**Background**

Growers and spraying contractors treat fields that are too wet, steep or small for a tractor. They need an agricultural spraying drone: a battery-powered multirotor that two people can bring on a pickup. We make cast and moulded vehicle components on our own lines and will build it ourselves.

**Goals**

- Carry 40 kg (40 L) of spray liquid, and hover with it for 7 minutes on one battery at 12 kW.
- Take-off mass at most 100 kg.
- Deliver 10 L/min over a strip 10 m wide.
- Work from a pad 3.5 m square. Fold by hand, without tools, to 1.6 m wide, 1.3 m long and 1.0 m high.
- Land under control after one rotor motor fails.
- Show the liquid left during flight.
- The tank comes out for cleaning within 5 minutes, with one hand tool.
- Anything that folds must report when it is not latched, so that take-off can be blocked.

**Constraints**

- 30,000 a year.
- It takes the existing flight battery: 52.22 V, 30 Ah, 345 A at most, 12 kg, 276 x 141 x 280 mm without its handle and overhanging connector head, lifted in from above.
- Outdoors at 0 to 45 °C, in rain and spray chemicals, and hosed down after work.
- Landings at 2 g with a full tank, with a third of that load as sideways drag.
- Manufacturing cost aim: 6,000 euros without the battery.
- Our shop does no work with carbon fibre in any form, and our casting machines take pieces up to 450 mm across.

---

### Load cases

The mass budget is 50 kg with battery and empty tank, so 90 kg at take-off. The rotors hold up 883 N. A 2 g landing puts 441 N on each of four legs, with 147 N sideways.

### 1. Enough lift on a small pad, with a dead motor

Eight rotors of 1,372 mm sit in four coaxial pairs, covering about 3.2 x 2.8 m.

- Four single rotors lose because a dead motor leaves one corner without lift.
- Eight single rotors on a ring also fit the pad, at about 0.97 m each and with the same 5.9 m² of disc. They need eight arms, hinges and locks. The cost aim decides for four.

In hover each rotor turns at about 1,400 rpm and takes 8 N m. The motor gives 10 N m continuously and 17 at peak, near 1,950 rpm. Thrust there is (1950/1400)² = 1.94 times hover, so one rotor nearly replaces its pair.

The battery limits all eight together: 345 A x 52.22 V = 18 kW, against 12 kW in hover. That allows 1.5^(2/3) = 1.31 times hover thrust.

The motors are direct-drive and sensorless. Each rotor runs on two 6804 bearings on a fixed hollow axle. The rear pairs' lower axles also pass wires and hose.

### 2. Arms that fold and still carry 430 N

Both rotors of a pair at full thrust lift 221 N x 1.94 = 428 N.

**Tube.** It is 50 x 2 mm. At the socket's mouth, 428 N x 671 mm / 3,480 mm³ = 83 MPa. Aluminium would carry this but adds about 1 kg over four arms, so we buy carbon tubes cut and drilled.

**Hinge.** An M10 bolt runs in two flanged bushes 50 mm apart. The front arm loads each with 428 N x 773 mm / 50 mm = 6.6 kN, or 83 MPa on 10 x 8 mm. The bolts lean, so the folded front arms lie low and the rear arms high, and they pass each other.

**Lock.** A lever on the fork pulls an eccentric rod on the socket and draws the arm onto its stop. Turning the rod sets the tension. A sprung hook holds the lever, and an inductive sensor sees the lever only when the hook is home.

### 3. Blades without carbon

The blades are PA6-GF30, which is less stiff than a carbon-filled grade, so they are up to 10.5 mm thick. By estimate they flutter only above 2,200 rpm, against 1,950 at full thrust. Without load the motors could reach 48 rpm/V x 52.22 V = 2,500 rpm, so the controllers hold them to 1,950 at most. So thick a section would have voids if moulded at once, so a core is moulded first and the blade over it.

At 1,950 rpm a blade of about 0.25 kg pulls 0.25 x 0.31 m x (204 rad/s)² = 3.2 kN. Its eye turns on a 13 mm steel spacer. The M8 bolt clamps the spacer solid, so its preload does not rest on plastic. The rotor cap and blade clamp, which take this pull, are forged 6061-T6.

### 4. A frame from pieces that fit our machines

The frame is over 600 mm long, beyond one casting. Two extruded beams, 25 x 60 mm and 610 mm long, join two cast end frames and four cast hinge forks. Two 6 mm pins at each corner take shear beside the screws. The beams' middle cells carry the frame cables.

The legs are 28 x 2 mm tube. At the rear sleeve's mouth, without help from the cross tubes, (147 N x 487 mm + 441 N x 64 mm) / 992 mm³ = 101 MPa.

### 5. A tank that is weighed and yet held down

The tank hangs between the beams on three load cells, which show the liquid left. A float would read wrongly whenever the drone tilts. Clamping the tank would spoil the weighing, so an M6 screw through each beam stands free in a fork on the tank's flank, 1.5 mm above its bar. It acts only when the tank lifts.

The liquid's centre is about 130 mm ahead of the rotors' middle, and the battery's as far behind. As the tank empties, about 36 N of lift moves from the front pairs to the rear: 40 kg x 9.81 x 0.13 m / 1.41 m.

### 6. Spray into the downwash

Two pumps of 6 L/min feed two spinning-disc atomizers below the rear rotors, whose downwash spreads the drops. At 6 L/min and 7,600 rpm a disc takes 0.1 kg/s x 796 rad/s x (0.04 m)² = 0.13 N m. Its motor is rated at 0.14.

### 7. Power, cables and hoses

- The battery slides down behind the tank onto a blade connector on the power board, which feeds the rear arms directly.
- Two 16 mm² cable pairs run through the beams to the nose board, which feeds the front arms.
- Each controller carries 29 A in hover and is rated for 40.
- Arm looms cross the hinge and run inside the tube. The rear looms include an 8 mm hose.
- Both large boards are potted, and the controllers are bonded shut.

### Making

- **Extruded 6063-T6:** beams, with 4.5 mm walls where they are tapped and 2.5 mm in the other outside walls.
- **Die-cast A380:** end frames, forks, sockets, motor mounts and bases, and electronics cases. They have draft; bores and seats are machined.
- **Moulded PA6-GF30:** blades, fans, pod covers, stalks, discs and cradles.
- **Moulded ASA:** nose and tail covers, for sunlight.
- **Blow-moulded HDPE:** the tank, with a 3.5 mm wall. Moulded shoes, lugs and bosses are welded on.
- **Bent tube:** legs. **Stamped 5052:** lids and radar plate. **Cold-headed:** hinge bolts and lock rods.
- **Bought:** motors, bearings, carbon tubes, pumps, flow meter, load cells, radars, cameras, antennas, radio and flight controller.

### Assembly and service

1. Clamp both leg loops to the end frames and add the cross tubes.
2. Pin and screw on beams and forks. Add cradles, battery guides and load cells.
3. Fit the power module, nose tray, boards, lamps and cameras.
4. Build each arm on the bench, hang it on its bolt, and add the lock.
5. Lower in the tank with its pumps and drive its two screws.
6. Close the covers and slide in the battery.

For cleaning, undo two screws with a 4 mm key, one plug and two push-in hoses, and lift the tank out. A faulty controller is replaced whole.

### Check against the brief

The model below doesn't yet have the rotor fuses or the mass saving. Release waits for the fuses, for the mass saving or the buyer's answer, for the costing, and for the tests named here, among them those of blade flutter, the blade check and a dead motor.

- **40 kg of liquid:** not yet shown; the tank holds an estimated 41 L to the brim, just 1 L over, so a moulded one must be filled and weighed, and made taller if it falls short.
- **7 minutes at 12 kW:** met at the 90 kg budget, using 90% of the pack. The piece-by-piece estimate is 56 kg empty, so 96 kg full. That needs about 13.2 kW and gives 6.4 minutes: missed until 6 kg is saved. Where, castings first, must be worked out, but the motors must keep their torque for the dead-motor case; failing that, we ask the buyer: 34 kg of liquid for 7 minutes, or 40 kg for 6.4?
- **Take-off mass:** 90 kg by budget and 96 by estimate, against 100 allowed; too close to call met until the first drone has been on the scales.
- **10 L/min:** the pumps are rated for 12 at 2.5 bar. At 5 L/min each, 1.8 m of 5 mm hose takes about 0.9 bar; the loss in meter, valve and jet must still be measured. **10 m strip:** to be tested.
- **Pad:** met, 3.2 x 2.8 m.
- **Folded size:** met, about 1.45 x 1.1 x 0.85 m. The lower rear blades splay outward and set the width. Two people lift an estimated 56 - 12 = 44 kg without the battery, 22 each.
- **Folding by hand:** met; levers and blades need no tool.
- **Dead motor:** to be tested; for seconds, the partner rotor reaches 1.94 times its hover thrust at 90 kg and 1.82 times at 96 kg, not 2. The flight controller therefore shares the lift diagonally: corners at about 1.5, 2.5, 1.5 and 2.5 still make 8, and the lone motor gives 8 N m x 1.5 x 96/90 = 12.8 N m, over its continuous 10, and its controller carries 29 A x (1.5 x 96/90)^1.5 = 59 A, over its rated 40, so the test must show that both last to touchdown.
- **Liquid left:** measured; accuracy to be tested.
- **Tank out in 5 minutes:** one key, met; time to be tested.
- **Latch report:** met on all four arms; missed on the folding blades, which have no latch or sensor and are opened by their own pull. Once all arms report latched, the flight controller first idles each rotor and blocks take-off if vibration or current shows a blade not out; its thresholds are to be tested.
- **Battery:** met; its 276 mm go in from above between guides 277 mm apart, and the connector is rated for 350 A.
- **2 g landing:** leg tubes met, at 96 kg with 101 x 96/90 = 108 MPa against a yield of at least 170; castings to be tested. The warm tank's wall is estimated at 15 MPa against 17 allowed, and its bulge nearly fills the gap to the beams. A touch would falsify the weighing, so both need a trial with a full, warm tank, and its waist must be narrowed if it touches.
- **0 to 45 °C, rain, chemicals and hosing:** to be tested.
- **30,000 a year:** served by moulds, dies and extrusion; machine hours, as for 480,000 blades, must still be worked out.
- **No carbon work, 450 mm castings:** met; the widest casting is about 405 mm.
- **6,000 euros:** not costed; pieces, bought units and labour must be added up before release. Four arms, one motor type, cast brackets and glass-filled blades serve it.
- **Other trade-offs:** blade flutter is calculated, not tested. A shielded spin test must prove the margin above the controllers' limit of 1,950 rpm with moist blades at 45 °C, when nylon is least stiff. Missed: the rotor branches have no fuses of their own and rely on the battery's. Each needs one on its board, sized for the motor's peak and the wire, and quick enough that a shorted controller doesn't make the battery cut off all eight; this and the room on the boards must still be checked.

design.py (build123d, millimetres) builds the pieces and their assembly, and ends with product, the parts list, where each made piece names the folder of its shop programs. Part 1 of 5:

FILE: design.py
"""Agricultural spraying drone: eight rotors in four coaxial pairs on folding arms, a 40 L tank and two disc atomizers.

The nose points to +y. Castings and mouldings have their draft; a *_blank is such a piece before it is machined.
"""
import itertools
import math
from collections import defaultdict, namedtuple
from functools import cache

from build123d import *


Bore = namedtuple("Bore", "at along d depth kind", defaults=["drill"])  # kind: drill, ream, tap (through) or blind (tapped)
ArmPlan = namedtuple("ArmPlan", "end hinge heading rise reach hinge_roll pod_roll cradle_x")
Socket = namedtuple("Socket", "ref kind at nets angle", defaults=[0])
PITCH = {3: 0.5, 4: 0.7, 5: 0.8, 6: 1, 8: 1.25, 10: 1.5, 24: 1.5}
UP, DOWN, SIDES = (0, 0, 1), (0, 0, -1), (1, -1)
DRAFT, SHUT_OFF = 1.5, 3  # of walls, and where steel shuts on steel
WALL = 2.5
BLEND, SEAT_BLEND = WALL / 2, 0.6  # radii in a moulding's inside corners, and at the end of a tube's seat
SLIT = 0.6  # between the halves of a clamp

# Arms, given for the right side
FRONT = ArmPlan(1, Vector(216, 255, 490), 26.7, 6.5, 773, 10, -5.5, 242.5)
REAR = ArmPlan(-1, Vector(216, -324, 580), -39, -2, 730, 10, 6.5, 234)
TUBE_D, TUBE_WALL, TUBE_SEAT = 50, 2, 50.2
TUBE_OFFSET, TUBE_START, TUBE_SHORT = 17, 34, 22  # beside the hinge bolt, beyond it, and short of the rotor axis
POD_LEAN = 3
BUNG_X = -32  # grips the loom in the tube's end
COLLAR_D, SEAT_LEAD = 57, 0.8
RIVET_D, ROOT_RIVETS, TIP_RIVET = 4.9, (68, 90), -48  # they clock the bonded tube and back up its glue

# Hinge: x along the arm, z along the bolt; the arm folds toward +y
HINGE_D, BUSH_D, BUSH_LENGTH = 10, 12, 8
BOLT_SHANK, BOLT_LENGTH, BOLT_FLATS, BOLT_HEAD, BOLT_KEY, HINGE_WASHER = 9.96, 93, 16, 6, (5, 3), 2
BOLT_THREAD, BOLT_BLANK = 77.6, 9.03  # where the thread begins, and the diameter from which it is rolled
SOCKET_HALF, SOCKET_BACK, SOCKET_FLANGE, SOCKET_END = 29, 22, 52, 102
FORK_SEAT, FORK_FACED, FORK_GAP, FORK_TOP, FORK_BOSS, FORK_END, FORK_WEB = 30.1, 11, 30.6, 37, 38, 48, 8
STOP_Y = -TUBE_OFFSET - SOCKET_HALF
STOP_X, STOP_T, STOP_PAD, STOP_RELIEF = (26, 46), 7, 21, 1  # the socket bears only on two pads beside the fork's plates
LOCK_PIN, LOCK_ROD, LOCK_D, LOCK_OPEN = (40, -61), (72, -62.5), 6, 53
CAM_D, THROW, JOURNAL_D, EAR, CAM_SEAT, ROD_END, ROD_FLATS, ROD_HEAD = 8.8, 0.55, 10, 12.5, -7, -20, 11, 4
ROD_AXIS = (LOCK_ROD[0], LOCK_ROD[1] - THROW)
HANDLE_PIN, HANDLE_PIN_D, HANDLE_OPEN, LEVER_TIP, LEVER_ROOF = 70, 4, 15, 87, 7.3
HOOK, HOOK_BITE, KEEPER_END = 12, 2.2, LOCK_PIN[0] + HANDLE_PIN + 1  # the hook bears right under the handle's pin
CATCH_SPRING, CATCH_SPRING_X = {"wire": 1.2, "outer": 9.5, "active_coils": 4.5, "free_length": 16.4, "fitted_length": 13}, 11.5  # 24 N hooked, 46 N open
CATCH_SPRING_BORE = CATCH_SPRING["outer"] - 2 * CATCH_SPRING["wire"]
SENSOR_X, SENSOR_D, SENSOR_L, SENSOR_FACE = 82, 4, 20, LOCK_PIN[1] + 5.7
SPRING_WIRE, SPRING_R, SPRING_PITCH, SPRING_TURNS, SPRING_LEG = 1.6, 4.3, 2.2, 20, 10

# Rotor pod: heights from its middle, the same upward and downward
MOUNT_FACE, MOUNT_HALF, MOUNT_PLATE, MOUNT_SLEEVE, MOUNT_OUTER = 44, 31, 6.5, 66, 37
MOTOR_SCREWS = [(x * 15.5, y * 15.5) for x in SIDES for y in SIDES]
BASE_FLOOR, BASE_HUB, MOUNT_HOLE = 49, 58, 24
STATOR_D, STATOR_BORE, STATOR_Z, STACK, SLOTS, MAGNETS, PHASE_R = 100, 62, 54, 33, 36, 42, 41
BELL_D, BELL_SEAT, BELL_Z, CAP_Z, FAN_Z = 109, 105, 53, 92, 97
FAN_D, FAN_TOP, FAN_VANES = 131, 104, 24
FAN_SCREWS = [(x * 25, y * 43) for x in SIDES for y in SIDES]
AXLE_D, AXLE_BORE, UPPER_AXLE_END, LOWER_AXLE_END, AXLE_GROOVE = 20, 14, 126, 162, 141
AXLE_FOOT, AXLE_HEAD, HEAD_Z, AXLE_MOUTH, PEG_Z, PEG_D = 23, 28, 46, 18, 154, 5
BEARING_D, BEARING_SEAT, BEARING_W, BEARING_Z = 32, 31.98, 7, (66, 115)  # 6804
PIVOT_R, PIVOT_D, PIVOT_HEAD, POST_TOP, WASHER, ROOT, HUB_TOP = 41, 8, 17.8, 110.5, 1, 9, 122
SPACER_D, SPACER_L, CUSHION = 13, 12, 1.2  # the blade turns on a steel spacer, and a rubber washer squeezed to 1 sets its friction
CLAMP_Z = POST_TOP + SPACER_L  # the bolts draw the clamp down solid on both spacers
CLAMP_SEAT = CLAMP_Z + 5
BLADE_Z = POST_TOP + WASHER + ROOT / 2
ROTOR_D, BLADE_RISE = 1372, 22
# from the pivot, leading edge, trailing edge, thickness, pitch angle; so thick, a blade neither flutters below 2200 rpm nor twists up below 2700
BLADE_ROWS = [(7.5, 11, -11, 8, 0), (35, 14, -15, 10.5, 5), (65, 19, -26, 9.6, 15), (110, 27, -45, 8.4, 20), (175, 32, -54, 7.6, 18),
              (280, 30, -48, 6.8, 14), (400, 26, -39, 5.6, 11), (520, 21, -31, 4.2, 9), (ROTOR_D / 2 - PIVOT_R, 15, -23, 2.6, 7)]
POD_ROWS = [(18, 13, 74), (45, 0, 69), (63, 0, 58.5)]  # height, centre outward, radius
POD_TOP, POD_NECK, POD_WALL = 62, 72, 2
POD_SCREWS, NECK_SCREW = [(-33, 35), (-33, -27)], -65.5

# Speed controller: x along the arm, z from its finned floor toward the tube
ESC_X, ESC_Y, ESC_L, ESC_W, ESC_H, ESC_FLOOR, ESC_LID = -106, 60.5, 92, 46, 30, 3, 1
ESC_FIN, LENS_W = 6.5, 40
ESC_BOARD, ESC_BOARD_Z, ESC_SCREWS = (84, 37), 8.5, [(-32, 0), (-7.5, 14), (-7.5, -14)]
ESC_SINK, SINK_GAP, SINK_PAD = (-2, 22, -17, 17), 1.5, 2  # under the transistors; the pad is squeezed by a quarter
HEADER_X, HEADER_W, HEADER_SILL, HEADER_ROWS, HEADER_PLUG = (42.5, 54), 34, 11, (15.8, 24.6), (28, 6.8, 8, 12)  # a plug's nose, and the length of its grip
GUARD_SCREWS, GUARD_SCREW_Z = (-42, 27), 25
BOARD, HEAVY_BOARD = 1.6, 2.4

# Stalk and atomizer: z down from the pod's middle is negative, x toward the crank
STALK_D, STALK_TOP, KNEE, CRANK, STALK_CLOCK = 34, -134, -235, 62, 138
HOSE_SLOT, HOSE_SLOT_Z, HOSE_SLOT_LEAN = (26, 11), -311.5, 30
STALK_SCREWS = [(-12.5, -172), (12.5, -172), (38, -277)]
CAN_TOP, CAN_BOTTOM, CAN_D, CAN_SCREW_Z, VALVE_R = -316, -371, 46, -321, 32
DISC_D, DISC_Z, DISC_VANES, DISC_SHAFT = 80, -387, 24, 6
SPINNER_SCREWS, SPINNER_PLUG = [(0, 9.5), (0, -9.5)], -8

# Frame
BEAM_IN, BEAM_OUT, BEAM_H, BEAM_WALL, BEAM_OVER = 163, 188, 60, 4.5, 12  # the wall where it is tapped
DUCT, DUCT_X, GROMMET_LIP = (18, 23), -1, 1  # the cell of the frame cable
HINGE_SPAN = (FRONT.hinge - REAR.hinge).length
SLOPE = math.degrees(math.asin((REAR.hinge.Z - FRONT.hinge.Z) / HINGE_SPAN))
BEAM = Pos(0, (FRONT.hinge.Y + REAR.hinge.Y) / 2, (FRONT.hinge.Z + REAR.hinge.Z) / 2) * Rot(-SLOPE, 0, 0)
CORNER_BOLTS = [(back, row) for back in (0, 26) for row in (17, -17)]
CORNER_PINS, DOWEL_D, DOWEL_L = [(13, 19), (13, -19)], 6, 40  # through fork, beam and end frame
CHEEK, FRAME_WEB, FRAME_RIM, FRAME_OVER, WINDOW_X = 8.5, 3, 20, 26, 133
FRAME_BAYS, KEEL, CELL_PAD = [(2.5, 50), (53, 105), (108, BEAM_IN - CHEEK + 1)], (7, 46), (24, 7.5)
RAKE, BEAM_SEAT = {1: 10, -1: 11}, {1: -46, -1: -32}
SLEEVE_TOP, SLEEVE_D, LEG_CAP, LEG_CAPS, LEG_BOLT_SEAT = -50, 35, 48, {1: 2, -1: 1}, 18
KEEL_TOE = {1: 14, -1: 17.5}  # inboard of the leg, with room for a socket on its nut
LEG_D, LEG_WALL, LEG_LEAN, LEG_BEND, SKID_X = 28, 2, 7.7, 63, 230
LEG_KNEE, SKID_PATH = 126, [(-418, 0), (-288, 0), (-182, 110), (84, 110), (200, 0), (334, 0)]  # along, and up from the feet
CROSS_D, CROSS_Z, TEE_REACH = 18, 206, 58
TEE_SCREWS = [(24, 22), (20, -23), (48, 0)]
CRADLE_ALONG, CRADLE_DROP, CRADLE_SCREW, CRADLE_FOOT = 140, 46.5, 14, 3.6
TIE_MOUNTS, TIE_MOUNT_H = [("cell", SIDES, 175.5, -188, 1), ("hose", SIDES, 169, -195, -1), ("tank", (1,), 182, -202, -1)], 4  # on or under the beams
GUIDE_Y, GUIDE_X, GUIDE_SCREW, GUIDE_TOP, GUIDE_HALF, GUIDE_LEAD = -220, 138.5, 20, 60, 24, (9, 25)
GUIDE_RIB, GUIDE_RIBS = 1.8, [(20, (-97, -76, -56, -36)), (12, (36, GUIDE_TOP - 3))]  # half width, and heights of the cross ribs

# Tank, in the frame of the sloping beams: a point and the outward normal of each facet of the right half
TANK = BEAM * Pos(0, 18, 0)
TANK_WALL, TANK_SUMP, SHOULDER, TANK_SADDLE = 3.5, -294, 44, 177
TANK_UPPER = [((198, 0, 0), (1, 0.03, 0)), ((198, 0, 0), (1, -0.03, 0)), ((0, 0, SHOULDER), (0, 0.02, -1)), ((0, 0, SHOULDER), (0, -0.02, -1)),
              ((0, 0, 186), (0, 0.13, 1)), ((0, 0, 186), (0, -0.2, 1)), ((0, 236, 118), (0, 1, 0.14)), ((0, -134, 45), (0, -1, -0.14)),
              ((193, 165, 80), (1, 1, 0.14)), ((198, 0, 156), (1, 0.16, 1)), ((198, 0, 156), (1, -0.23, 1)), ((0, 200, 160), (0, 1, 0.9)), ((195, -115, 80), (1, -1, -0.14))]
TANK_LOWER = [((143, 0, 0), (1, 0.02, 0)), ((143, 0, 0), (1, -0.02, 0)), ((0, 0, 90), UP), ((0, 245, 20), (0, 1, 0.14)), ((0, -81, 13), (0, -1, -0.143)),
              ((0, 0, TANK_SUMP), (0, 0.02, -1)), ((0, 0, TANK_SUMP), (0, -0.02, -1)), ((0, 170, -245), (0, 0.37, -1)), ((0, 266, -175), (0, 1, -1)),
              ((139, 215, 20), (1, 1, 0.14)), ((143, 0, -245), (1, 0.1, -1)), ((143, 0, -245), (1, -0.06, -1))]
WAIST, WAIST_RAMP = (BEAM_IN - 2, 0, 14), 0.5  # its ramps centre the tank between the beams before the shoes meet the load cells
TANK_WAIST = [*((WAIST, (1, side * 0.02, lean)) for side in SIDES for lean in (0, -WAIST_RAMP)), ((WAIST[0], -22, 0), (1, -0.8, 0)), ((WAIST[0], 150, 0), (1, 0.8, 0)),
              ((0, -60, 0), (0, -1, 0)), ((0, 195, 0), (0, 1, 0)), ((0, 0, 80), UP), ((0, 0, -70), DOWN)]
NECK_D, NECK_H, NECK_LEAN, LID_D, LID_RIM, LID_TOP = 96, 42, 15, 112, 23, 50
NECK_LEAD, THREAD_Z, THREAD_SWEEP, LUG_TOP, LID_GASKET, LID_SEAL = 8, 28, 100, 26.6, 4, 2.7
NECK = Pos(-124, 0, 178) * Rot(0, -NECK_LEAN, 0)
CELL_Y, CELL_H, CELL_SCREWS, CELL_BUTTON = -70, 10.5, (-6, 6), 46
BUTTON_D, SHOE_D, SHOE_SOLE, SHOE_DEPTH, BOSS_FOOT, BOSS_H = 10, 34, 3.3, 9.5, 22, 14
HOLD_Y, HOLD_Z, HOLD_D, HOLD_GUIDE = 65, -20.5, 6, 6.2  # a screw through each beam's lower cell holds the tank down, abreast of its centre of mass
HOLD_PLAY, HOLD_SIDE_PLAY = 1.5, 3  # under and beside that screw, so that the load cells alone carry the tank
TANK_LUG_FOOT, TANK_LUG_WALL, TANK_LUG_BAR, TANK_LUG_REACH, TANK_LUG_LEAD = (-30, 30, -29, 30), 3, 4, 16, 35  # clear of the beam when a full tank bulges
RIVET_NUT_HOLE, RIVET_NUT_NECK, RIVET_NUT_HEAD, RIVET_NUT_COLLAR, RIVET_NUT_THREAD = 9, 7.2, (13, 1.5), (12.2, 1.5), (4.2, 10.7)  # as set; the thread's ends under the head
PUMP_DROP, PUMP_PORT, PUMP_THREAD, PUMP_END = 43, 36, 24, 160
INLET_Y, STRAINER_Y, PORT_SEAL, PORT_THREAD = 20, -34, 1.6, 14
RING_BORE, RING_CORD, RING_SEAT, RING_WAY = 17, 2, 20.2, 21.7  # the strainer's O-ring is squeezed by a fifth in its seat, and passes thread and ports untouched
RING_SEAT_Y, RING_LEAD, PORT_SILL = 7.5, 15, 3.5  # lead-in to ISO 3601-2, past the edge of the ports
MANIFOLD = TANK * Pos(0, 0, TANK_SUMP) * Rot(math.degrees(0.02), 0, 0) * Pos(0, 0, -PUMP_DROP)
PUMPS = Pos(MANIFOLD.position)
HOOD_BACK, HOOD_FRONT, HOOD_SCREWS = -78, -33, [(108, 30), (84, 30)]  # from the pumps' axis
HOOD_TOP_SCREW, HOOD_TOP_SEAT = (70, 245), -42.55
METER_Z, METER_SCREW, METER_OUTLET, PUMP_OUTLET = 205, 25, 122, 58

# Tail
TAIL_SEAM = 585
TAIL_JOINT = TAIL_SEAM + 20  # where towers and bosses meet: so short, a boss is cored up to the skin
TAIL_UPPER = [((192, 0, 585), (1, 0, 0.06)), ((0, -445, 585), (0, -1, 0.1)), ((175, -445, 585), (1, -0.42, 0.1)), ((0, -440, 607), (0, -0.6, 0.8)),
              ((0, -395, 641), (0, -0.08, 1)), ((190, 0, 624), (0.78, 0, 0.62)), ((0, -296, 585), (0, 1, 0.05)), ((0, 0, 560), DOWN)]
TAIL_CHANNEL = [((0, -412, 616), (0, 0.04, -1)), ((60, 0, 616), (1, 0, -0.85)), ((0, 0, 700), UP), ((0, -500, 0), (0, -1, 0)), ((0, -250, 0), (0, 1, 0))]
TAIL_LOWER = [((192, 0, 585), (1, 0, -0.06)), ((0, -445, 585), (0, -1, -0.1)), ((175, -445, 585), (1, -0.42, -0.1)), ((0, -441, 545), (0, -0.66, -0.75)),
              ((0, 0, 516), DOWN), ((189, 0, 536), (0.7, 0, -0.7)), ((0, -300, 0), (0, 1, 0)), ((0, 0, 610), UP)]
TAIL_SCREWS, TAIL_POSTS = [(x * 140, -420) for x in SIDES], [(x * 52, -405) for x in SIDES]
RTK, RTK_TOP, RTK_SCREW = (153, -346), 688, 8
CASE_Z, CASE_TOP, CASE_HALF, CASE_BACK, CASE_LID = 572, 606, 108, -412, 2
CASE_SCREWS = [(x, y) for x in (-102, 0, 102) for y in (-341, -406)]
POWER_BOARD, POWER_Y, POWER_Z = (190, 52), -372, 597
FRAME_SCREWS = [(x * spread, 5) for x in SIDES for spread in (14, 38)]
PLUG_Y, PLUG_SIZE, PLUG_BLADES, PLUG_PITCH, PLUG_SEAL = -355, (92, 16), 12, 5.5, 4
PLUG_EAR, PLUG_FOOT = 53, 4
PLUG_SCREWS = [(x * PLUG_EAR, PLUG_Y - POWER_Y + y * 4.5) for x in SIDES for y in SIDES]
POWER_SCREWS = [(x * 91, y * 21) for x in SIDES for y in SIDES] + PLUG_SCREWS
CATCH_Y, CATCH_Z, CATCH_LEGS = -375, 620, 13
REAR_RADAR, RADAR_SCREW = (0, -395, 516), 26
BATTERY_HALF, BATTERY_Y, BATTERY_Z = 138, (-293, -152), (375, 655)

# Nose
NOSE_SEAM, NOSE_BACK, NOSE_FLOOR = 495, 242, 441
NOSE_UPPER = [((192, 0, 495), (1, 0, 0.06)), ((0, 422, 495), (0, 1, 0.12)), ((182, 422, 495), (1, 0.3, 0.1)), ((0, 240, 578), (0, 0.24, 1)),
              ((189, 240, 560), (0.7, 0.15, 0.7)), ((0, 419, 522), (0, 0.7, 0.7)), ((0, 200, 0), (0, -1, 0)), ((0, 0, 470), DOWN)]
NOSE_HUMP = [((76, 0, 495), (1, 0, 0.2)), ((0, 452, 495), (0, 1, 0.12)), ((0, 448, 524), (0, 0.62, 0.78)), ((0, 385, 576), (0, 0.22, 1)), ((0, 290, 597), (0, -1, 0.8)),
             ((0, 260, 0), (0, -1, 0)), ((0, 0, 474), DOWN)]
FLANK = ((75, 348, 565), (0.64, 0.18, 0.77))
NOSE_FLANKS = [FLANK, ((0, 385, 572), (0, 0.22, 1)), ((72, 412, 540), (0.55, 0.7, 0.45)), ((0, 290, 592), (0, -1, 0.8)), ((0, 262, 0), (0, -1, 0)), ((0, 414, 0), (0, 1, 0)),
               ((0, 444, 520), (0, 0.62, 0.78)), ((120, 0, 0), (1, 0, 0)), ((0, 0, 474), DOWN)]
GRILLE, GRILLE_RIBS, GRILLE_PITCH, RADAR_COLLAR = (72, 28), 9, 6.5, (114, 6)
NOSE_LOWER = [((192, 0, 495), (1, 0, -0.06)), ((0, 422, 495), (0, 1, -0.12)), ((182, 422, 495), (1, 0.3, -0.1)), ((0, 0, NOSE_FLOOR), DOWN),
              ((0, 240, 0), (0, -1, 0)), ((0, 0, 520), UP)]
NOSE_CHIN = [((76, 0, 495), (1, 0, -0.2)), ((0, 452, 495), (0, 1, -0.12)), ((0, 0, 434), DOWN), ((0, 392, 434), (0, -1, -0.5)), ((0, 0, 516), UP)]
NOSE_SCREWS, NOSE_POSTS = [(x * 165, 370) for x in SIDES], [(x * 80, y) for x in SIDES for y in (315, 372)]
TRAY_Z, TRAY_RIM, TRAY_TOP, TRAY_HALF, TRAY_FRONT = 450, 470, 532, 126, 404
TRAY_FACE = Location(Plane((0, TRAY_FRONT, TRAY_Z), (-1, 0, 0), (0, 1, -0.03)))  # x to the left, y up, z forward
MAIN_BOARD, MAIN_Y, MAIN_Z = (236, 96), 342, 462
MAIN_SCREWS = [(x, y * 43) for x in (-113, 0, 113) for y in SIDES]
MODULE_X, MODULE_Y, MODULE_SIZE, MODULE_SCREW = (-50, 0, 50), -8, (46, 54, 24), 21
RADAR_Y, RADAR_TOP, RADAR_PLATE = 348, 715, 3
RADAR_SCREWS = [(x * 26, y) for x in SIDES for y in (272, 402)]
LAMP_X, RAIL_Y, RAIL_T, GIMBAL_SCREW, LAMP_SCREW = 157, 12, 3, 15, 8
STEREO_BASE, STEREO_SCREW = 112, 28
NOSE_TIE, TAIL_TIE, HOLDER_BAR = (127.85, 346, 511), (106.4, -375, 550), 5.6  # holes for the tie holders of the arms' looms
CAMERA = (0, -46, 21)  # on the tray's face

# Sockets, in their boards' coordinates; the power board hangs upside down, so its x runs to the left
VOLTS, RATED_WATTS = 52.22, 2100
TERMINALS, STUD_PITCH, TERMINAL_H = {1: (96, -24), -1: (-79, -3)}, 18, 10  # of the right frame cable
POTTING, SCREW_SEAT = (3, 5), 8  # under and over a board, and left bare
BLADE_XS = [(k - (PLUG_BLADES - 1) / 2) * PLUG_PITCH for k in range(PLUG_BLADES)]
ESC_LANES = {"A": 11.5, "B": 0, "C": -11.5}
# plated holes and slots: x, y, size along x and y, and the ring of copper
PHASE_LANDS, SUPPLY_LANDS = [(32.5, y, 3, 3, 1.1) for y in ESC_LANES.values()], [(38.6, side * 12, 3, 3, 1.1) for side in SIDES]
BLADE_LANDS = [(-side * 19, PLUG_Y - POWER_Y, 27, 3, 4) for side in SIDES]
STUD_LANDS = {(end, side): [(side * x, y + k * STUD_PITCH / 2, 9, 2, 4.4) for k in SIDES] for end, (x, y) in TERMINALS.items() for side in SIDES}
MODULES = {"Avionics module": 8, "Radio module": 6, "Spray module": 2}  # watts
HANDS = {1: "R", -1: "L"}


def can_bus(name):
    return f" CANH_{name} CANL_{name}"


def throttles(arm):
    """To each controller of an arm: the arm's own CAN bus, and a pulse line with its return that takes over if the bus fails."""
    return "".join(f"{can_bus(arm)} PULSE_{arm}{k} GND" for k in (1, 2))


def numbered(rows):
    return {key: Socket(f"J{k}", *row) for k, (key, *row) in enumerate(rows, 1)}


SENSOR_PORT, SPRAY_PORT = (f"+12V_{bus} GND{can_bus(bus)}" for bus in ("SENSOR", "SPRAY"))
TRUNK_PORTS = {side: f"{port}{can_bus(arm)} PULSE_{arm}1 PULSE_{arm}2" for side, port, arm in ((1, SPRAY_PORT, "RR"), (-1, SENSOR_PORT, "RL"))}
NOSE_SOCKETS = numbered([
    *((("motor", side, level), "XT90", (side * (101 + 6 * level), 8), "GND VBAT", 90) for side in SIDES for level in SIDES),
    *((("arm", side), "JWPF", (side * 81.5, 8), throttles("F" + hand)) for side, hand in HANDS.items()),
    *((("trunk", side), "JWPF", (side * 80, -40), TRUNK_PORTS[side]) for side in SIDES),
    *((("lamp", side), "JWPF", (side * 98, 42), f"+12V_LAMP_{hand} GND", 90) for side, hand in HANDS.items()),
    ("radar", "JWPF", (-12, 42), "+12V_RADAR GND" + can_bus("SENSOR"), 90), ("stereo", "JWPF", (84, 42), "+12V_SENSOR GND STEREO_P STEREO_N", 90),
    ("gimbal", "JWPF", (-74, 42), "+12V_RADIO GND VIDEO_P VIDEO_N", 90), ("cell", "JWPF", (-63, -40.5), SPRAY_PORT, 90)])
TAIL_SOCKETS = numbered([
    *((("motor", side, level), "XT90", (-side * (58 + 6 * level), -8), "GND VBAT", 90) for side in SIDES for level in SIDES),
    *((("arm", side), "JWPF", (-side * 37, -17), throttles("R" + hand), 90) for side, hand in HANDS.items()),
    *((("atomizer", side), "JWPF", (-side * 22, -17), f"DISC_{hand} DISC_{hand} GND GND{can_bus('SPRAY')}") for side, hand in HANDS.items()),
    *((("trunk", side), "JWPF", (-side * 37, 3), TRUNK_PORTS[side], 90) for side in SIDES),
    *((("antenna", side), "JWPF", (-side * 78, 20), SENSOR_PORT, 90) for side in SIDES),
    *((("cell", side), "JWPF", (-side * 65, 20), SPRAY_PORT, 90) for side in SIDES),
    ("radar", "JWPF", (0, -17), SENSOR_PORT, 90), ("tank", "JWPF", (0, 3), "PUMPS PUMPS GND GND " + SPRAY_PORT)])


# ---------------------------------------------------------------- features

def cut(*solids):
    add(list(solids), mode=Mode.SUBTRACT)


def keep(solid):
    add(solid, mode=Mode.INTERSECT)


def spot(place, *point):
    return (place * Pos(*point)).position


def heading(place, way):
    return spot(place, *way) - place.position


def rod(start, end, d, draft=0):
    """A round bar, d across at its start, that narrows by the draft."""
    run = Vector(end) - Vector(start)
    plane = Plane(start, z_dir=run)
    if draft:
        return Solid.make_cone(d / 2, d / 2 - run.length * math.tan(math.radians(draft)), run.length, plane)
    return Solid.make_cylinder(d / 2, run.length, plane)


def post(at, z0, z1, d, draft=DRAFT):
    return rod((*at, z0), (*at, z1), d, draft)


def turned(*profile):
    """A solid of revolution about z through (radius, z) points."""
    with BuildPart() as solid:
        with BuildSketch(Plane.XZ):
            Polygon(*profile, align=None)
        revolve(axis=Axis.Z)
    return solid.part


def ring(inner, outer, z0, z1):
    return turned((inner / 2, z0), (outer / 2, z0), (outer / 2, z1), (inner / 2, z1))


def oblong(x0, x1, y0, y1):
    return [(x0, y0), (x1, y0), (x1, y1), (x0, y1)]


def centred(length, width, x=0, y=0):
    return oblong(x - length / 2, x + length / 2, y - width / 2, y + width / 2)


def strip(start, end, width):
    """The corners of a rib between two points."""
    across = (Vector(end) - Vector(start)).normalized().cross(Vector(UP)) * width / 2
    return [tuple(Vector(at) + across * side)[:2] for at, side in ((start, 1), (end, 1), (end, -1), (start, -1))]


def slab(outline, z0, z1, draft=0, r=0):
    """An outline (corners, or a sketch) at z0, extruded to z1 and narrowing by the draft."""
    face = Face(Wire.make_polygon(outline)) if isinstance(outline, list) else outline.face()
    face = face if face.normal_at().Z > 0 else Face(Wire.make_polygon(outline[::-1]))
    face = face.fillet_2d(r, face.vertices()) if r else face
    rise = Vector(0, 0, abs(z1 - z0))
    solid = Solid.extrude_taper(face, rise, draft) if draft else Solid.extrude(face, rise)
    return Pos(0, 0, z0) * (solid if z1 > z0 else solid.mirror(Plane.XY))


def both_ways(outline, half, draft=DRAFT, r=0):
    """A slab with its parting line at z = 0."""
    return slab(outline, 0, half, draft, r) + slab(outline, 0, -half, draft, r)


def beyond(point, normal):
    """All that lies past a plane."""
    return Plane(point, z_dir=normal) * Solid.make_box(4000, 4000, 2000, Plane((-2000, -2000, 0)))


def faceted(facets, r=0, inset=0, sides=SIDES):
    """A body symmetric in x within flat facets, its edges rounded to r; with inset, the room inside such a wall."""
    solid = Solid.make_box(1800, 1800, 1800, Plane((-900, -900, -900)))
    for (x, y, z), (u, v, w) in facets:
        for side in sides if u else (1,):
            normal = Vector(side * u, v, w).normalized()
            solid = solid.split(Plane(Vector(side * x, y, z) - normal * (r or inset), z_dir=normal), Keep.BOTTOM)
    return solid.offset_3d(None, r - inset, kind=Kind.ARC) if r else solid


def blended(body, parts, r):
    """A body with parts on it, rounded to r where they meet it."""
    joined = body + parts
    return joined.fillet(r, new_edges(body, *parts, combined=joined))


def dented(body, rooms, r):
    """A body less rooms, rounded to r at their rims."""
    left = body - rooms
    return left.fillet(r, new_edges(body, *rooms, combined=left))


def crowned(solid, r):
    """With the rim of its top face rounded."""
    return solid.fillet(r, solid.faces().filter_by(GeomType.PLANE).sort_by(Axis.Z)[-1].edges())


def drilled(bores):
    """What drills, reamers and taps take away; under a blind thread the core hole runs three pitches on."""
    out = []
    for at, along, d, depth, kind in bores:
        at, along = Vector(at), Vector(along).normalized()
        out.append(rod(at - along, at + along * depth, d))
        if kind == "blind":
            out.append(rod(at, at + along * (depth + 3 * PITCH[d]), d - PITCH[d]))
    return out


def machined(blank, bores, *seats):
    with BuildPart() as piece:
        add(blank)
        cut(*drilled(bores), *seats)
    return piece.part


def cored(body, slides):
    return machined(body, [], *slides)


def mirrored(shape, plane):
    with BuildPart() as piece:
        add(shape)
        mirror(about=plane, mode=Mode.REPLACE)
    return piece.part


# ---------------------------------------------------------------- places

def other_side(place, flip):
    """The place on the left that matches one on the right, for a piece that is symmetric in its own y or z."""
    across = lambda v: Vector(-v.X, v.Y, v.Z)
    return Location(Plane(across(place.position), across(heading(place, (1, 0, 0))), across(heading(place, UP)) * (-1 if flip == "z" else 1)))


def hinge_place(arm, side=1):
    place = Pos(arm.hinge) * Rot(0, 0, arm.heading) * Rot(0, -arm.rise, 0) * Rot(arm.hinge_roll + 180 * (arm is FRONT), 0, 0)
    return place if side > 0 else other_side(place, "z")


def tip_place(arm, side=1):
    """At the pod's middle, x along the tube."""
    place = Pos(spot(hinge_place(arm), arm.reach, -TUBE_OFFSET, 0)) * Rot(0, 0, arm.heading) * Rot(0, -arm.rise, 0) * Rot(arm.pod_roll, 0, 0)
    return place if side > 0 else other_side(place, "y")


def tube_place(arm, side=1):
    """Level with the hinge, z along the tube."""
    return hinge_place(arm, side) * Pos(0, -TUBE_OFFSET, 0) * Rot(0, 90, 0)


def fork_place(arm, side=1):
    """At the hinge, x away from the side beam."""
    return hinge_place(arm, side) * Rot(0, 0, abs(arm.heading))


def fold_angle(arm):
    """The turn that lays the tube in its cradle."""
    along, across = (heading(hinge_place(arm), way).X for way in ((CRADLE_ALONG, -TUBE_OFFSET, 0), (TUBE_OFFSET, CRADLE_ALONG, 0)))
    return math.degrees(math.atan2(across, along) + math.acos((arm.cradle_x - arm.hinge.X) / math.hypot(along, across)))


def cradle_place(arm, side=1):
    folded = hinge_place(arm) * Rot(0, 0, fold_angle(arm))
    tube = heading(folded, (1, 0, 0))
    place = Location(Plane(spot(folded, CRADLE_ALONG, -TUBE_OFFSET, 0), (1, 0, 0), (0, -tube.Y, -tube.Z)))
    return place if side > 0 else other_side(place, "z")


def guide_place(side=1):
    z = BEAM.position.Z - (GUIDE_Y - BEAM.position.Y) * math.tan(math.radians(SLOPE))
    return Location(Plane((side * GUIDE_X, GUIDE_Y, z), (0, side, 0), (side, 0, 0)))


def end_place(end):
    """The plane of an end frame and its two legs: y up, z toward the tank."""
    amid_bolts = sum(corner_bolts(end, 0), Vector()) / len(CORNER_BOLTS)
    return Pos(amid_bolts) * Rot(0, 0, 90 - 90 * end) * Rot(90 + RAKE[end], 0, 0) * Pos(0, 0, -FRAME_OVER)


def leg_point(end, z):
    """On the axis of a right leg."""
    top = end_place(end).position
    return Vector(SKID_X - (z - LEG_D / 2) * math.tan(math.radians(LEG_LEAN)), top.Y + end * (top.Z - z) * math.tan(math.radians(RAKE[end])), z)


def sleeve_point(end, down):
    """On a leg's axis in its end frame's coordinates."""
    return Vector(leg_point(end, spot(end_place(end), 0, down, 0).Z).X, down, 0)


def corner_bolts(end, x, pattern=CORNER_BOLTS):
    return [spot(BEAM, x, end * (HINGE_SPAN / 2 - back), row) for back, row in pattern]


def cell_places():
    """Two load cells on the beams, and one on the front frame that reaches into the tank's niche."""
    on_beams = [TANK * Pos(side * (BEAM_IN + BEAM_OUT) / 2, CELL_Y - CELL_BUTTON, BEAM_H / 2) for side in SIDES]
    return [*on_beams, end_place(1) * Pos(0, BEAM_H / 2, 0) * Rot(DRAFT, 0, 0) * Pos(0, 0, FRAME_RIM / 2 + 1) * Rot(-90, 0, 180)]


LEG = Location(Plane((SKID_X, 0, LEG_D / 2), (0, 1, 0), (math.cos(math.radians(LEG_LEAN)), 0, math.sin(math.radians(LEG_LEAN)))))
LEFT_LEG = other_side(LEG, "z")
ALONG_TUBE = Rot(0, POD_LEAN, 0)  # from the pod's frame to the tube's
SIDEWAYS = Rot(-90, 0, 0)  # lays a half shell down with its seam at z = 0


# ---------------------------------------------------------------- hinge and lock

def fork_slides(arm):
    """The room between the fork's plates, from outboard and from the beam's side."""
    to_fork, swing = fork_place(arm).inverse(), Rot(0, 0, -abs(arm.heading))
    inward = heading(to_fork, (-1, 0, 0))
    flank = lambda z: (STOP_Y + z * math.tan(math.radians(1)), z)
    half = [(STOP_Y - STOP_RELIEF, STOP_PAD - 3), flank(STOP_PAD), flank(40), (STOP_Y - STOP_T, 40)]
    stop = swing * (Plane.YZ * slab(half + [(y, -z) for y, z in half[::-1]], *STOP_X))
    near, far = spot(swing, STOP_X[0], STOP_Y - STOP_RELIEF, 0), spot(swing, STOP_X[1], STOP_Y - STOP_T, 0)
    crest = spot(swing, STOP_X[0], flank(40)[0], 0)
    behind = slab([(-80, -10.5), (-15, -12.2), (crest.X, crest.Y), (near.X, near.Y), (far.X, far.Y), (far.X, -130), (-80, -130)], -50, 50)
    outer = Plane.YZ * slab(oblong(-110, 70, -FORK_GAP, FORK_GAP), -30, 130, -1)
    inner = Plane.YZ * slab(oblong(-110, 0, -FORK_GAP, FORK_GAP), 25, -60, -1)
    seats = [Plane.YZ * slab(oblong(-10, 10, side * (FORK_SEAT - 1), side * 40), -40, 10, 1) for side in SIDES]
    outer = outer - behind - stop - beyond(spot(to_fork, BEAM_OUT + FORK_WEB, 0, 500), inward) - seats
    return outer, (inner & behind) - stop + beyond(spot(to_fork, BEAM_OUT, 0, 500), inward)


@cache
def fork_blank(end):
    arm = FRONT if end > 0 else REAR
    swing = Rot(0, 0, -abs(arm.heading))
    plan = lambda *points: [tuple(spot(swing, x, y, 0))[:2] for x, y in points]
    with BuildPart() as fork:
        add(both_ways([(-40, -13), (-19, -13), *plan((20, STOP_Y - STOP_T - 2), (32, STOP_Y - STOP_T - 3), (33, LOCK_PIN[1] - 9), (FORK_END + 1, LOCK_PIN[1] - 9), (FORK_END + 1, 17), (4, 17)), (-16, 44), (-40, 44)], FORK_TOP, 1, 4))
        for side in SIDES:
            cut(slab(plan((16, -26), (42, -26), (42, 11), (16, 11)), side * (FORK_TOP + 1), side * (FORK_TOP - 1), 10, 3))  # panel for the arm's number
            add([post(at, side * (FORK_TOP - 1), side * FORK_BOSS, d, 8) for at, d in zip(plan((0, 0), LOCK_PIN), (24, 13))])
        cut(*fork_slides(arm))
    return fork.part


def fork_bores(arm):
    to_fork, pin = fork_place(arm).inverse(), spot(Rot(0, 0, -abs(arm.heading)), *LOCK_PIN, FORK_BOSS)
    return [Bore((0, 0, FORK_BOSS), DOWN, HINGE_D, 2 * FORK_BOSS + 1, "ream"), Bore(pin, DOWN, LOCK_D + 0.1, 12), Bore((pin.X, pin.Y, -FORK_BOSS), UP, LOCK_D + 0.1, 12),
            *(Bore(spot(to_fork, *at), heading(to_fork, (1, 0, 0)), 6.6, FORK_WEB + 1) for at in corner_bolts(arm.end, BEAM_OUT)),
            *(Bore(spot(to_fork, *at), heading(to_fork, (1, 0, 0)), DOWEL_D, FORK_WEB + 1, "ream") for at in corner_bolts(arm.end, BEAM_OUT, CORNER_PINS))]


def fork(arm):
    """With the seats of both bushes milled flat."""
    return machined(fork_blank(arm.end), fork_bores(arm), slab(centred(2 * FORK_FACED, 2 * FORK_FACED), -FORK_SEAT, FORK_SEAT))


def make_front_right_fork():
    return fork(FRONT)


def make_front_left_fork():
    return mirrored(make_front_right_fork(), Plane.XY)


def make_rear_right_fork():
    return fork(REAR)


def make_rear_left_fork():
    return mirrored(make_rear_right_fork(), Plane.XY)


def keeper():
    """The lip past the socket's mouth under which the handle's hook catches."""
    return Plane.YZ * slab(centred(4, 10, LOCK_PIN[1] + HOOK - 2.1), SOCKET_END - 1, KEEPER_END, 1)


def seat_lead(mouth, way):
    """The chamfer that leads a tube and its glue into a seat."""
    return rod(mouth, Vector(mouth) + Vector(way) * 2 * SEAT_LEAD, TUBE_SEAT + 2 * SEAT_LEAD, 45)


def socket_slides():
    """Cores of the tube's seat, of the cable way between the lugs, and of the pockets in both flanks."""
    axis = -TUBE_OFFSET
    seat = rod((TUBE_START, axis, 0), (160, axis, 0), TUBE_SEAT - 3.4, -1.1) + rod((SOCKET_BACK, axis, 0), (TUBE_START, axis, 0), 44.4, -3) + Plane.YZ * slab(oblong(-62, 16, -33, 33), SOCKET_END, 160, -2) - keeper()
    way = Plane.YZ * slab(oblong(-60, 30, BUSH_LENGTH - SOCKET_HALF, SOCKET_HALF - BUSH_LENGTH), SOCKET_BACK, -70, -DRAFT)
    flanks = []
    for side in SIDES:
        face = Plane((0, axis + side * SOCKET_HALF, 0), (1, 0, 0), (0, side, 0))
        pockets = [face * slab(centred(11, 17.5, x, z), 2, -19, 2, 1.5) - rod((0, axis, 0), (60, axis, 0), 55.4) for x in (30.5, 44) for z in (17.5, -17.5)]
        flanks.append(face * slab(oblong(23, 51, -30, 30), 2, 90, -3) + pockets)
    between_ears = Plane.XZ * slab(centred(26, 12, LOCK_ROD[0]), -STOP_Y + 0.5, 130, -2)
    return seat, way, flanks[0], flanks[1] + between_ears + Plane.XZ * slab(oblong(20, 90, -32, 32), 75, 140, -3)


def socket_body():
    fold_side = SOCKET_HALF - TUBE_OFFSET
    with BuildPart() as socket:
        add(both_ways([(-13, 13), (-13, -8), (SOCKET_BACK - 3, STOP_Y), (SOCKET_FLANGE + 12, STOP_Y), (SOCKET_FLANGE + 12, fold_side)], SOCKET_HALF, 1, 11))
        cut(beyond((SOCKET_FLANGE + 2, 0, 0), (1, 0, 0)))
        add(both_ways(oblong(SOCKET_FLANGE, SOCKET_FLANGE + 5, STOP_Y - 2, fold_side + 2), SOCKET_HALF + 0.5, 1, 0.6))
        add(rod((SOCKET_FLANGE + 3, -TUBE_OFFSET, 0), (SOCKET_END + 1, -TUBE_OFFSET, 0), COLLAR_D))
        back = LOCK_PIN[1] + HOOK - 4.4
        add([both_ways([(SOCKET_END - 12, -44), (SOCKET_END - 3, back), (SOCKET_END + 1, back), (SOCKET_END + 1, -44)], 5.5, 1), keeper()])
        add(both_ways([(LOCK_ROD[0] - 14, -28), (LOCK_ROD[0] - 8.5, LOCK_ROD[1] - 8.2), (LOCK_ROD[0] + 8.5, LOCK_ROD[1] - 8.2), (LOCK_ROD[0] + 14, -28)], EAR, 1, 5))
    return socket.part


ROOT_RIVET_BORES = [Bore((x, COLLAR_D / 2 - TUBE_OFFSET, 0), (0, -1, 0), RIVET_D, 7) for x in ROOT_RIVETS]
SENSOR_BORE = Bore((SENSOR_X, STOP_Y - 0.5, 0), (0, 1, 0), SENSOR_D + 0.1, 8)
SOCKET_BORES = [Bore((0, 0, SOCKET_HALF), DOWN, BUSH_D, 2 * SOCKET_HALF + 1, "ream"), Bore((*ROD_AXIS, -EAR), UP, LOCK_D + 0.1, 7), *ROOT_RIVET_BORES, SENSOR_BORE]


def make_root_socket():
    return machined(cored(socket_body(), socket_slides()), SOCKET_BORES, rod((TUBE_START, -TUBE_OFFSET, 0), (SOCKET_END + 1, -TUBE_OFFSET, 0), TUBE_SEAT),
                    post(ROD_AXIS, CAM_SEAT, EAR + 1, JOURNAL_D, 0), seat_lead((SOCKET_END, -TUBE_OFFSET, 0), (-1, 0, 0)))


def make_hinge_bolt():
    """Plain through both plates of the fork; the thread begins inside the nut's washer."""
    with BuildPart() as bolt:
        with BuildSketch():
            RegularPolygon(BOLT_FLATS / 2, 6, major_radius=False)
        extrude(amount=BOLT_HEAD)
        add([post((0, 0), 0, -2 * FORK_BOSS, BOLT_SHANK, 0), post((0, 0), 0, -BOLT_THREAD, BOLT_BLANK, 0), post((0, 0), -BOLT_THREAD, -BOLT_LENGTH, HINGE_D, 0)])
        with BuildSketch(Plane.XY.offset(BOLT_HEAD)):
            RegularPolygon(BOLT_KEY[0] / 2, 6, major_radius=False)
        extrude(amount=-BOLT_KEY[1], mode=Mode.SUBTRACT)
    return bolt.part


ROD_THREAD, CAM_END, ROD_NECK = -11.5, 6, EAR + 0.5


def make_lock_rod():
    """An eccentric with a hexagon head: turning it sets the lock's tension, and its nut clamps it to the far ear."""
    with BuildPart() as eccentric:
        with BuildSketch(Plane.XY.offset(ROD_NECK)):
            RegularPolygon(ROD_FLATS / 2, 6, major_radius=False)
        extrude(amount=ROD_HEAD)
        add([post((0, 0), CAM_END, ROD_NECK, JOURNAL_D - 0.06, 0), post((0, THROW), CAM_SEAT, CAM_END, CAM_D, 0), post((0, 0), ROD_END, CAM_SEAT, LOCK_D, 0)])
    return eccentric.part


def over_back(wall=0):
    """All that lies over the lever's back, which slopes down to a level head."""
    return Plane.XZ * slab([(31.5, 15 - wall), (63, LEVER_ROOF + 3 - wall), (120, LEVER_ROOF + 3 - wall), (120, 30), (31.5, 30)], -40, 40)


def past_ends():
    """All that lies past the lever's open ends, which lean for the die to shut on."""
    return [beyond((x, 0, 0), (way, 0, math.tan(math.radians(SHUT_OFF)))) for x, way in ((LEVER_PLAN[0][0], -1), (LEVER_TIP, 1))]


def lever_room():
    room = slab([(-20, -26), (22, -26), (48, -16), (62, -9.5), (99, -9.5), (99, 9.5), (62, 9.5), (48, 16), (22, 26), (-20, 26)], -9, 10, DRAFT)
    return room - [over_back(3), *past_ends()]


LEVER_PLAN = [(-10, -29.8), (23, -29.8), (49, -19.5), (63, -13), (LEVER_TIP, -13), (LEVER_TIP, 13), (63, 13), (49, 19.5), (23, 29.8), (-10, 29.8)]
LEVER_BORES = [Bore((0, 30, 0), (0, -1, 0), LOCK_D + 0.1, 60), Bore((HANDLE_PIN, 13, 0), (0, -1, 0), HANDLE_PIN_D, 27, "ream")]


@cache
def lever_blank():
    """A channel about its pin, z away from the arm; the slot in its middle rib draws the rod's cam 1.5 past centre."""
    rod_x, rod_z, r = LOCK_ROD[0] - LOCK_PIN[0], LOCK_PIN[1] - LOCK_ROD[1], CAM_D / 2
    with BuildPart() as lever:
        add([slab(LEVER_PLAN, 0, 13, DRAFT, 1), slab(LEVER_PLAN, 0, -7, DRAFT, 1)])
        cut(over_back(), *past_ends(), beyond((-10, 0, 0), (-0.73, 0, -0.68)), lever_room())
        add(post((HANDLE_PIN + CATCH_SPRING_X, 0), LEVER_ROOF, LEVER_ROOF - 6, CATCH_SPRING_BORE - 0.5, 3))  # guides the handle's spring
        add([slab(oblong(rod_x - 13, rod_x + 14.5, -4.2, 4.2), 11, -5, DRAFT, 1), slab(oblong(rod_x + 12, rod_x + 16, -18.5, 18.5), 11, -4, DRAFT)])
        with BuildSketch(Plane.XZ) as slot:
            with Locations((rod_x, rod_z)):
                Polygon((-r - 0.7, r + 0.03), (-r - 3, -8), (r + 0.18, -8), (r - 0.05, r + 0.03), align=None)
            fillet(slot.vertices().group_by(Axis.Y)[-1], 2)
        extrude(amount=5, both=True, mode=Mode.SUBTRACT)
    return lever.part


def make_lock_lever():
    return machined(lever_blank(), LEVER_BORES)

def handle_blank():
    """The second catch, x along the arm and y away from it: its hook clicks under the socket's keeper; a pull on the grip rocks it free, and then lifts the lever."""
    heel, seat, nose = LEVER_ROOF - 0.02, LEVER_ROOF - CATCH_SPRING["fitted_length"], 1 - HOOK_BITE
    turn = math.radians(HANDLE_OPEN)
    hub = [(6.5, seat), (5.5, (heel - 5.5 * math.sin(turn)) / math.cos(turn)), (-1, heel), (-7, heel), (-7, 3.5), (-3.5, -5), (1.6, -5.5)]
    hook = [(1.6, -HOOK), (nose, -HOOK), (nose, -HOOK - 0.9), (1.4, -17.3), (5.4, -17.3), (7, -10.5)]
    grip = [(18, -10.2), (32, -11), (48, -11), (57, -6), (55, -2.5), (47, -7), (33, -6.7), (18, seat)]
    with BuildPart() as handle:
        add(both_ways(hub + hook + grip, 8.7, 0.6))
        cut(*(post(at, 0, side * 9, d, -1) for at, d in (((0, 0), 3.3), ((2.6, 4.2), 2), ((-3.6, 4.2), 2), ((4.2, -8), 2)) for side in SIDES))
    return handle.part


HANDLE_BORES = [Bore((0, 0, 9), DOWN, HANDLE_PIN_D + 0.25, 19)]


def make_lock_handle():
    return machined(handle_blank(), HANDLE_BORES)


def make_catch_spring():
    return ring(CATCH_SPRING_BORE, CATCH_SPRING["outer"], 0, CATCH_SPRING["fitted_length"])


def spring_legs():
    """Angles about the pin at which the two legs leave the coil: one ends on the fork's stop, one under the lever's back."""
    reach, lag = math.hypot(SPRING_R, SPRING_LEG), math.degrees(math.atan2(SPRING_LEG, SPRING_R))
    tip = lambda gap: math.degrees(math.asin((gap - SPRING_WIRE / 2 * 0.85) / reach))
    return 180 - tip(8) - lag, 180 + tip(10) + lag


def spring_path():
    first, last = spring_legs()
    turns = SPRING_TURNS + 1 - (last - first) / 360
    coil = Rot(0, 0, first) * Edge.make_helix(SPRING_PITCH, SPRING_PITCH * turns, SPRING_R, lefthand=True)
    leg = lambda end: Vector((coil % end).X, (coil % end).Y).normalized() * SPRING_LEG
    return coil @ 0 - leg(0), coil, coil @ 1 + leg(1), turns


def make_lock_spring():
    start, coil, end, _ = spring_path()
    with BuildPart() as spring:
        with BuildSketch(Plane(start, z_dir=coil % 0)):
            Circle(SPRING_WIRE / 2)
        sweep(path=Wire([Edge.make_line(start, coil @ 0), coil, Edge.make_line(coil @ 1, end)]))
    return spring.part


# ---------------------------------------------------------------- motor mount, motors and rotors

def mount_slides():
    """Cores of the tube's seat, of the lattice in the outer wall, and of both motor faces."""
    seat = ALONG_TUBE * (rod((-TUBE_SHORT, 0, 0), (-130, 0, 0), TUBE_SEAT - 2.8, -1.3) + rod((-TUBE_SHORT + 6, 0, 0), (-TUBE_SHORT, 0, 0), 43, -3)
                         + beyond((-MOUNT_SLEEVE, 0, 0), (-1, 0, 0)))
    corners = ([(-17, 30), (17, 30), (0, 6)], [(-17, -30), (17, -30), (0, -6)], [(5, 0), (23, 25), (23, -25)], [(-5, 0), (-23, 25), (-23, -25)])
    lattice = ALONG_TUBE * (Plane.YZ.offset(MOUNT_OUTER + 2) * (slab(centred(60, 70), 0, 60, -3) + [slab(three, 0, -7, 4, 2) for three in corners]))
    faces = [beyond((0, 0, side * MOUNT_FACE), (0, 0, side)) + post((0, 0), side * MOUNT_FACE, side * (MOUNT_FACE - MOUNT_PLATE - 0.5), MOUNT_HOLE, 3) for side in SIDES]
    return seat, lattice, *faces


def mount_body():
    inside, lean = MOUNT_FACE - MOUNT_PLATE, math.radians(POD_LEAN)
    outline = lambda wall, z: [(wall - 35, z), (wall - 35, -z), *(((MOUNT_OUTER - wall + k * z * math.sin(lean)) / math.cos(lean), k * z) for k in (-1, 1))]
    with BuildPart() as mount:
        add(Plane.XZ * both_ways(outline(0, MOUNT_FACE + 2), MOUNT_HALF, 1))
        cut(*(Plane.XZ * slab(outline(4, inside), 0, side * 40, -DRAFT, 5) for side in SIDES))
        add(ALONG_TUBE * (rod((-MOUNT_SLEEVE - 1, 0, 0), (-TUBE_SHORT + 4, 0, 0), COLLAR_D) & Plane.XZ * both_ways(oblong(-90, -TUBE_SHORT + 3, -40, 40), 35, 1)))
        add(Plane.XZ * both_ways([(-33, -42), (-33, 42), (-58, 29), (-58, -23)], 1.8, 3))  # gussets
        add([rod((x, 0, z), (x, side * MOUNT_HALF, z), 8.6, 1) for x, z in POD_SCREWS for side in SIDES])
    return mount.part


MOUNT_BORES = [*(Bore((x, y, side * MOUNT_FACE), (0, 0, -side), 5, MOUNT_PLATE + 1, "tap") for x, y in MOTOR_SCREWS for side in SIDES),
               *(Bore((x, side * MOUNT_HALF, z), (0, -side, 0), 3, 7, "blind") for x, z in POD_SCREWS for side in SIDES)]
TIP_RIVET_BORES = [Bore((TIP_RIVET, side * COLLAR_D / 2, 0), (0, -side, 0), RIVET_D, 7) for side in SIDES]


def make_motor_mount():
    """Drawn with x along the tube."""
    with BuildPart() as mount:
        add(ALONG_TUBE.inverse() * machined(cored(mount_body(), mount_slides()), MOUNT_BORES))
        cut(rod((-TUBE_SHORT, 0, 0), (-MOUNT_SLEEVE - 1, 0, 0), TUBE_SEAT), seat_lead((-MOUNT_SLEEVE, 0, 0), (1, 0, 0)), *drilled(TIP_RIVET_BORES))
    return mount.part


def sector(r0, r1, angle, spoke):
    """A window between two spokes, about +x."""
    edge = lambda r: math.radians(angle / 2) - math.asin(spoke / 2 / r)
    return [(r * math.cos(share * edge(r)), r * math.sin(share * edge(r))) for r, share in ((r0, -1), (r1, -1), (r1, -0.33), (r1, 0.33), (r1, 1), (r0, 1))]


@cache
def base_blank():
    with BuildPart() as base:
        add(turned((11, HEAD_Z), (14.4, HEAD_Z), (14.6, MOUNT_FACE), (54, MOUNT_FACE), (53.7, BELL_Z - 1), (51.4, BELL_Z - 1), (51, BASE_FLOOR), (33.6, BASE_FLOOR), (33.4, STATOR_Z + 0.5), (32.1, STATOR_Z + 0.5),
                   (31.5, STATOR_Z + STACK), (28.6, STATOR_Z + STACK), (27.6, BASE_FLOOR), (17.2, BASE_FLOOR), (16.8, BASE_HUB), (10.5, BASE_HUB)))
        with PolarLocations(0, 6, 30):
            cut(slab(sector(38.5, 50, 60, 6), MOUNT_FACE, BASE_FLOOR + 1, -4, 2))  # air and the phase leads
        cut(*(post(at, MOUNT_FACE, BASE_FLOOR + 1, 5.5, -3) for at in MOTOR_SCREWS))
    return base.part


def make_motor_base():
    return machined(base_blank(), [], ring(STATOR_BORE - 0.05, 70, STATOR_Z, 100), post((0, 0), 40, 60, AXLE_FOOT, 0))


AXLE_START = MOUNT_FACE + 0.3
PEG_BORES = [Bore((0, AXLE_D / 2, PEG_Z), (0, -1, 0), PEG_D, AXLE_D + 1)]


def axle_profile(end):
    """The outside: the head that carries the thrust, shut in between base and mount, the pressed foot, and the bearing seat."""
    r, foot = AXLE_D / 2, (AXLE_FOOT + 0.05) / 2
    return [(AXLE_HEAD / 2, AXLE_START), (AXLE_HEAD / 2, HEAD_Z), (foot, HEAD_Z), (foot, BASE_HUB), (foot - 0.2, BASE_HUB + 1), (foot - 0.2, BEARING_Z[0]),
            (r, BEARING_Z[0]), (r, end - 0.5), (r - 0.5, end)]


def axle_grooves(end):
    """Bottom diameter, from, to: for the DIN 471 circlip, and for the rib of the stalk."""
    return [(19, HUB_TOP, HUB_TOP + 1.3)] + [(18, AXLE_GROOVE - 2, AXLE_GROOVE + 2)] * (end > AXLE_GROOVE)


def axle(end):
    with BuildPart() as shaft:
        add(turned((AXLE_BORE / 2, AXLE_START + 4), (AXLE_MOUTH / 2, AXLE_START), *axle_profile(end), (AXLE_BORE / 2, end)))
        cut(*(ring(d, 30, z0, z1) for d, z0, z1 in axle_grooves(end)), *drilled(PEG_BORES * (end > PEG_Z)))
    return shaft.part


def make_upper_axle():
    return axle(UPPER_AXLE_END)


def make_lower_axle():
    return axle(LOWER_AXLE_END)


@cache
def cap_blank():
    r = BELL_D / 2
    with BuildPart() as cap:
        add(turned((0, BEARING_Z[0]), (19, BEARING_Z[0]), (20.5, CAP_Z), (49.3, CAP_Z), (49.6, CAP_Z - 3), (r - 0.45, CAP_Z - 3), (r, FAN_Z), (21.5, FAN_Z), (20.1, HUB_TOP), (0, HUB_TOP)))
        for turn in (90, 270):
            cut(Rot(0, 0, turn) * slab(sector(26, 45, 60, 7), FAN_Z, CAP_Z - 1, -5, 2.5))
        for turn in (39, 141, 219, 321):
            cut(Rot(0, 0, turn) * slab(sector(27, 45, 42, 7), FAN_Z, CAP_Z - 1, -5, 2.5))
        add([post((side * PIVOT_R, 0), FAN_Z, POST_TOP + 0.8, 24, 3.5) for side in SIDES])
    return cap.part


CAP_BORES = [*(Bore((side * PIVOT_R, 0, POST_TOP), DOWN, PIVOT_D, POST_TOP - CAP_Z + 1, "tap") for side in SIDES),
             *(Bore((*at, FAN_Z), DOWN, 3, 9, "tap") for at in FAN_SCREWS)]
CAP_BORE, POSTS_FACED = 29, 54


def make_rotor_cap():
    seats = [post((0, 0), z, z + BEARING_W, BEARING_SEAT, 0) for z in BEARING_Z]
    leads = [post((0, 0), z, z + way, BEARING_D + 1, 45) for z, way in ((BEARING_Z[0], 1), (HUB_TOP, -1))]
    return machined(cap_blank(), CAP_BORES, post((0, 0), 60, 130, CAP_BORE, 0), ring(BELL_SEAT - 0.05, 120, 80, CAP_Z), ring(POSTS_FACED, 120, POST_TOP, HUB_TOP), *seats, *leads)


def make_fan_plate():
    under = FAN_TOP - 2
    with BuildPart() as fan:
        add(post((0, 0), under, FAN_TOP, FAN_D, 3))
        with PolarLocations(0, FAN_VANES, 180 / FAN_VANES):
            add(slab(oblong(47, FAN_D / 2 - 0.5, -0.7, 0.7), under, FAN_Z, 1))
        add([post(at, under, FAN_Z, 7) for at in FAN_SCREWS])
        for at, d in [((0, 0), 43.5), *(((side * PIVOT_R, 0), 24.6) for side in SIDES)]:
            cut(post(at, under, FAN_TOP + 1, d, -1), post(at, under, FAN_Z - 1, d, -1))
        cut(*(post(at, FAN_Z, FAN_TOP, 3.4, 0) for at in FAN_SCREWS))
    return fan.part


@cache
def clamp_blank():
    with BuildPart() as clamp:
        with BuildSketch() as plan:
            Circle(23)
            SlotCenterToCenter(2 * PIVOT_R, 26)
            fillet([v for v in plan.vertices() if abs(v.X) < 30], 20)
        add(slab(plan.sketch, CLAMP_Z, CLAMP_Z + 7, 5))
        add(post((0, 0), CLAMP_Z + 7, CLAMP_Z + 10, 36, 20))
    return clamp.part


def clamp_bores(open_crown):
    pivots = [Bore((side * PIVOT_R, 0, CLAMP_Z + 7), DOWN, d, depth) for side in SIDES for d, depth in ((PIVOT_D + 0.1, 8), (PIVOT_HEAD + 0.7, CLAMP_Z + 7 - CLAMP_SEAT))]
    return pivots + [Bore((0, 0, CLAMP_Z), UP, 30, 5)] + [Bore((0, 0, CLAMP_Z), UP, AXLE_D + 2, 11)] * open_crown


def make_upper_blade_clamp():
    return machined(clamp_blank(), clamp_bores(False))


def make_lower_blade_clamp():
    return machined(clamp_blank(), clamp_bores(True))


AEROFOIL = [(0, 0), (0.04, 0.48), (0.14, 0.85), (0.32, 1), (0.55, 0.84), (0.78, 0.47), (1, 0)]  # shares of chord and thickness
CORE_SECTION, CORE_STATIONS, CORE_EYE = [(0.08, 0), (0.2, 0.26), (0.5, 0.26), (0.72, 0)], 17, (24, 3.6)
# a flat behind the eye takes the gates of both shots side by side; a tongue of the core comes out in this free face
EYE_R, GATE_X, GATE_Y, GATE_FLAT, CORE_TONGUE = 14, -14.5, 2.75, 12, 4.5


def camber_line(x, lead, trail, thick, angle, shares=AEROFOIL):
    chord, slope = lead - trail, math.tan(math.radians(angle))
    camber, rise = 0.04 * chord * min(x / 110, 1), BLADE_RISE * (x / BLADE_ROWS[-1][0]) ** 1.4
    return [Vector(x, lead - f * chord, rise + (lead - f * chord) * slope + 4 * camber * f * (1 - f)) for f, _ in shares]
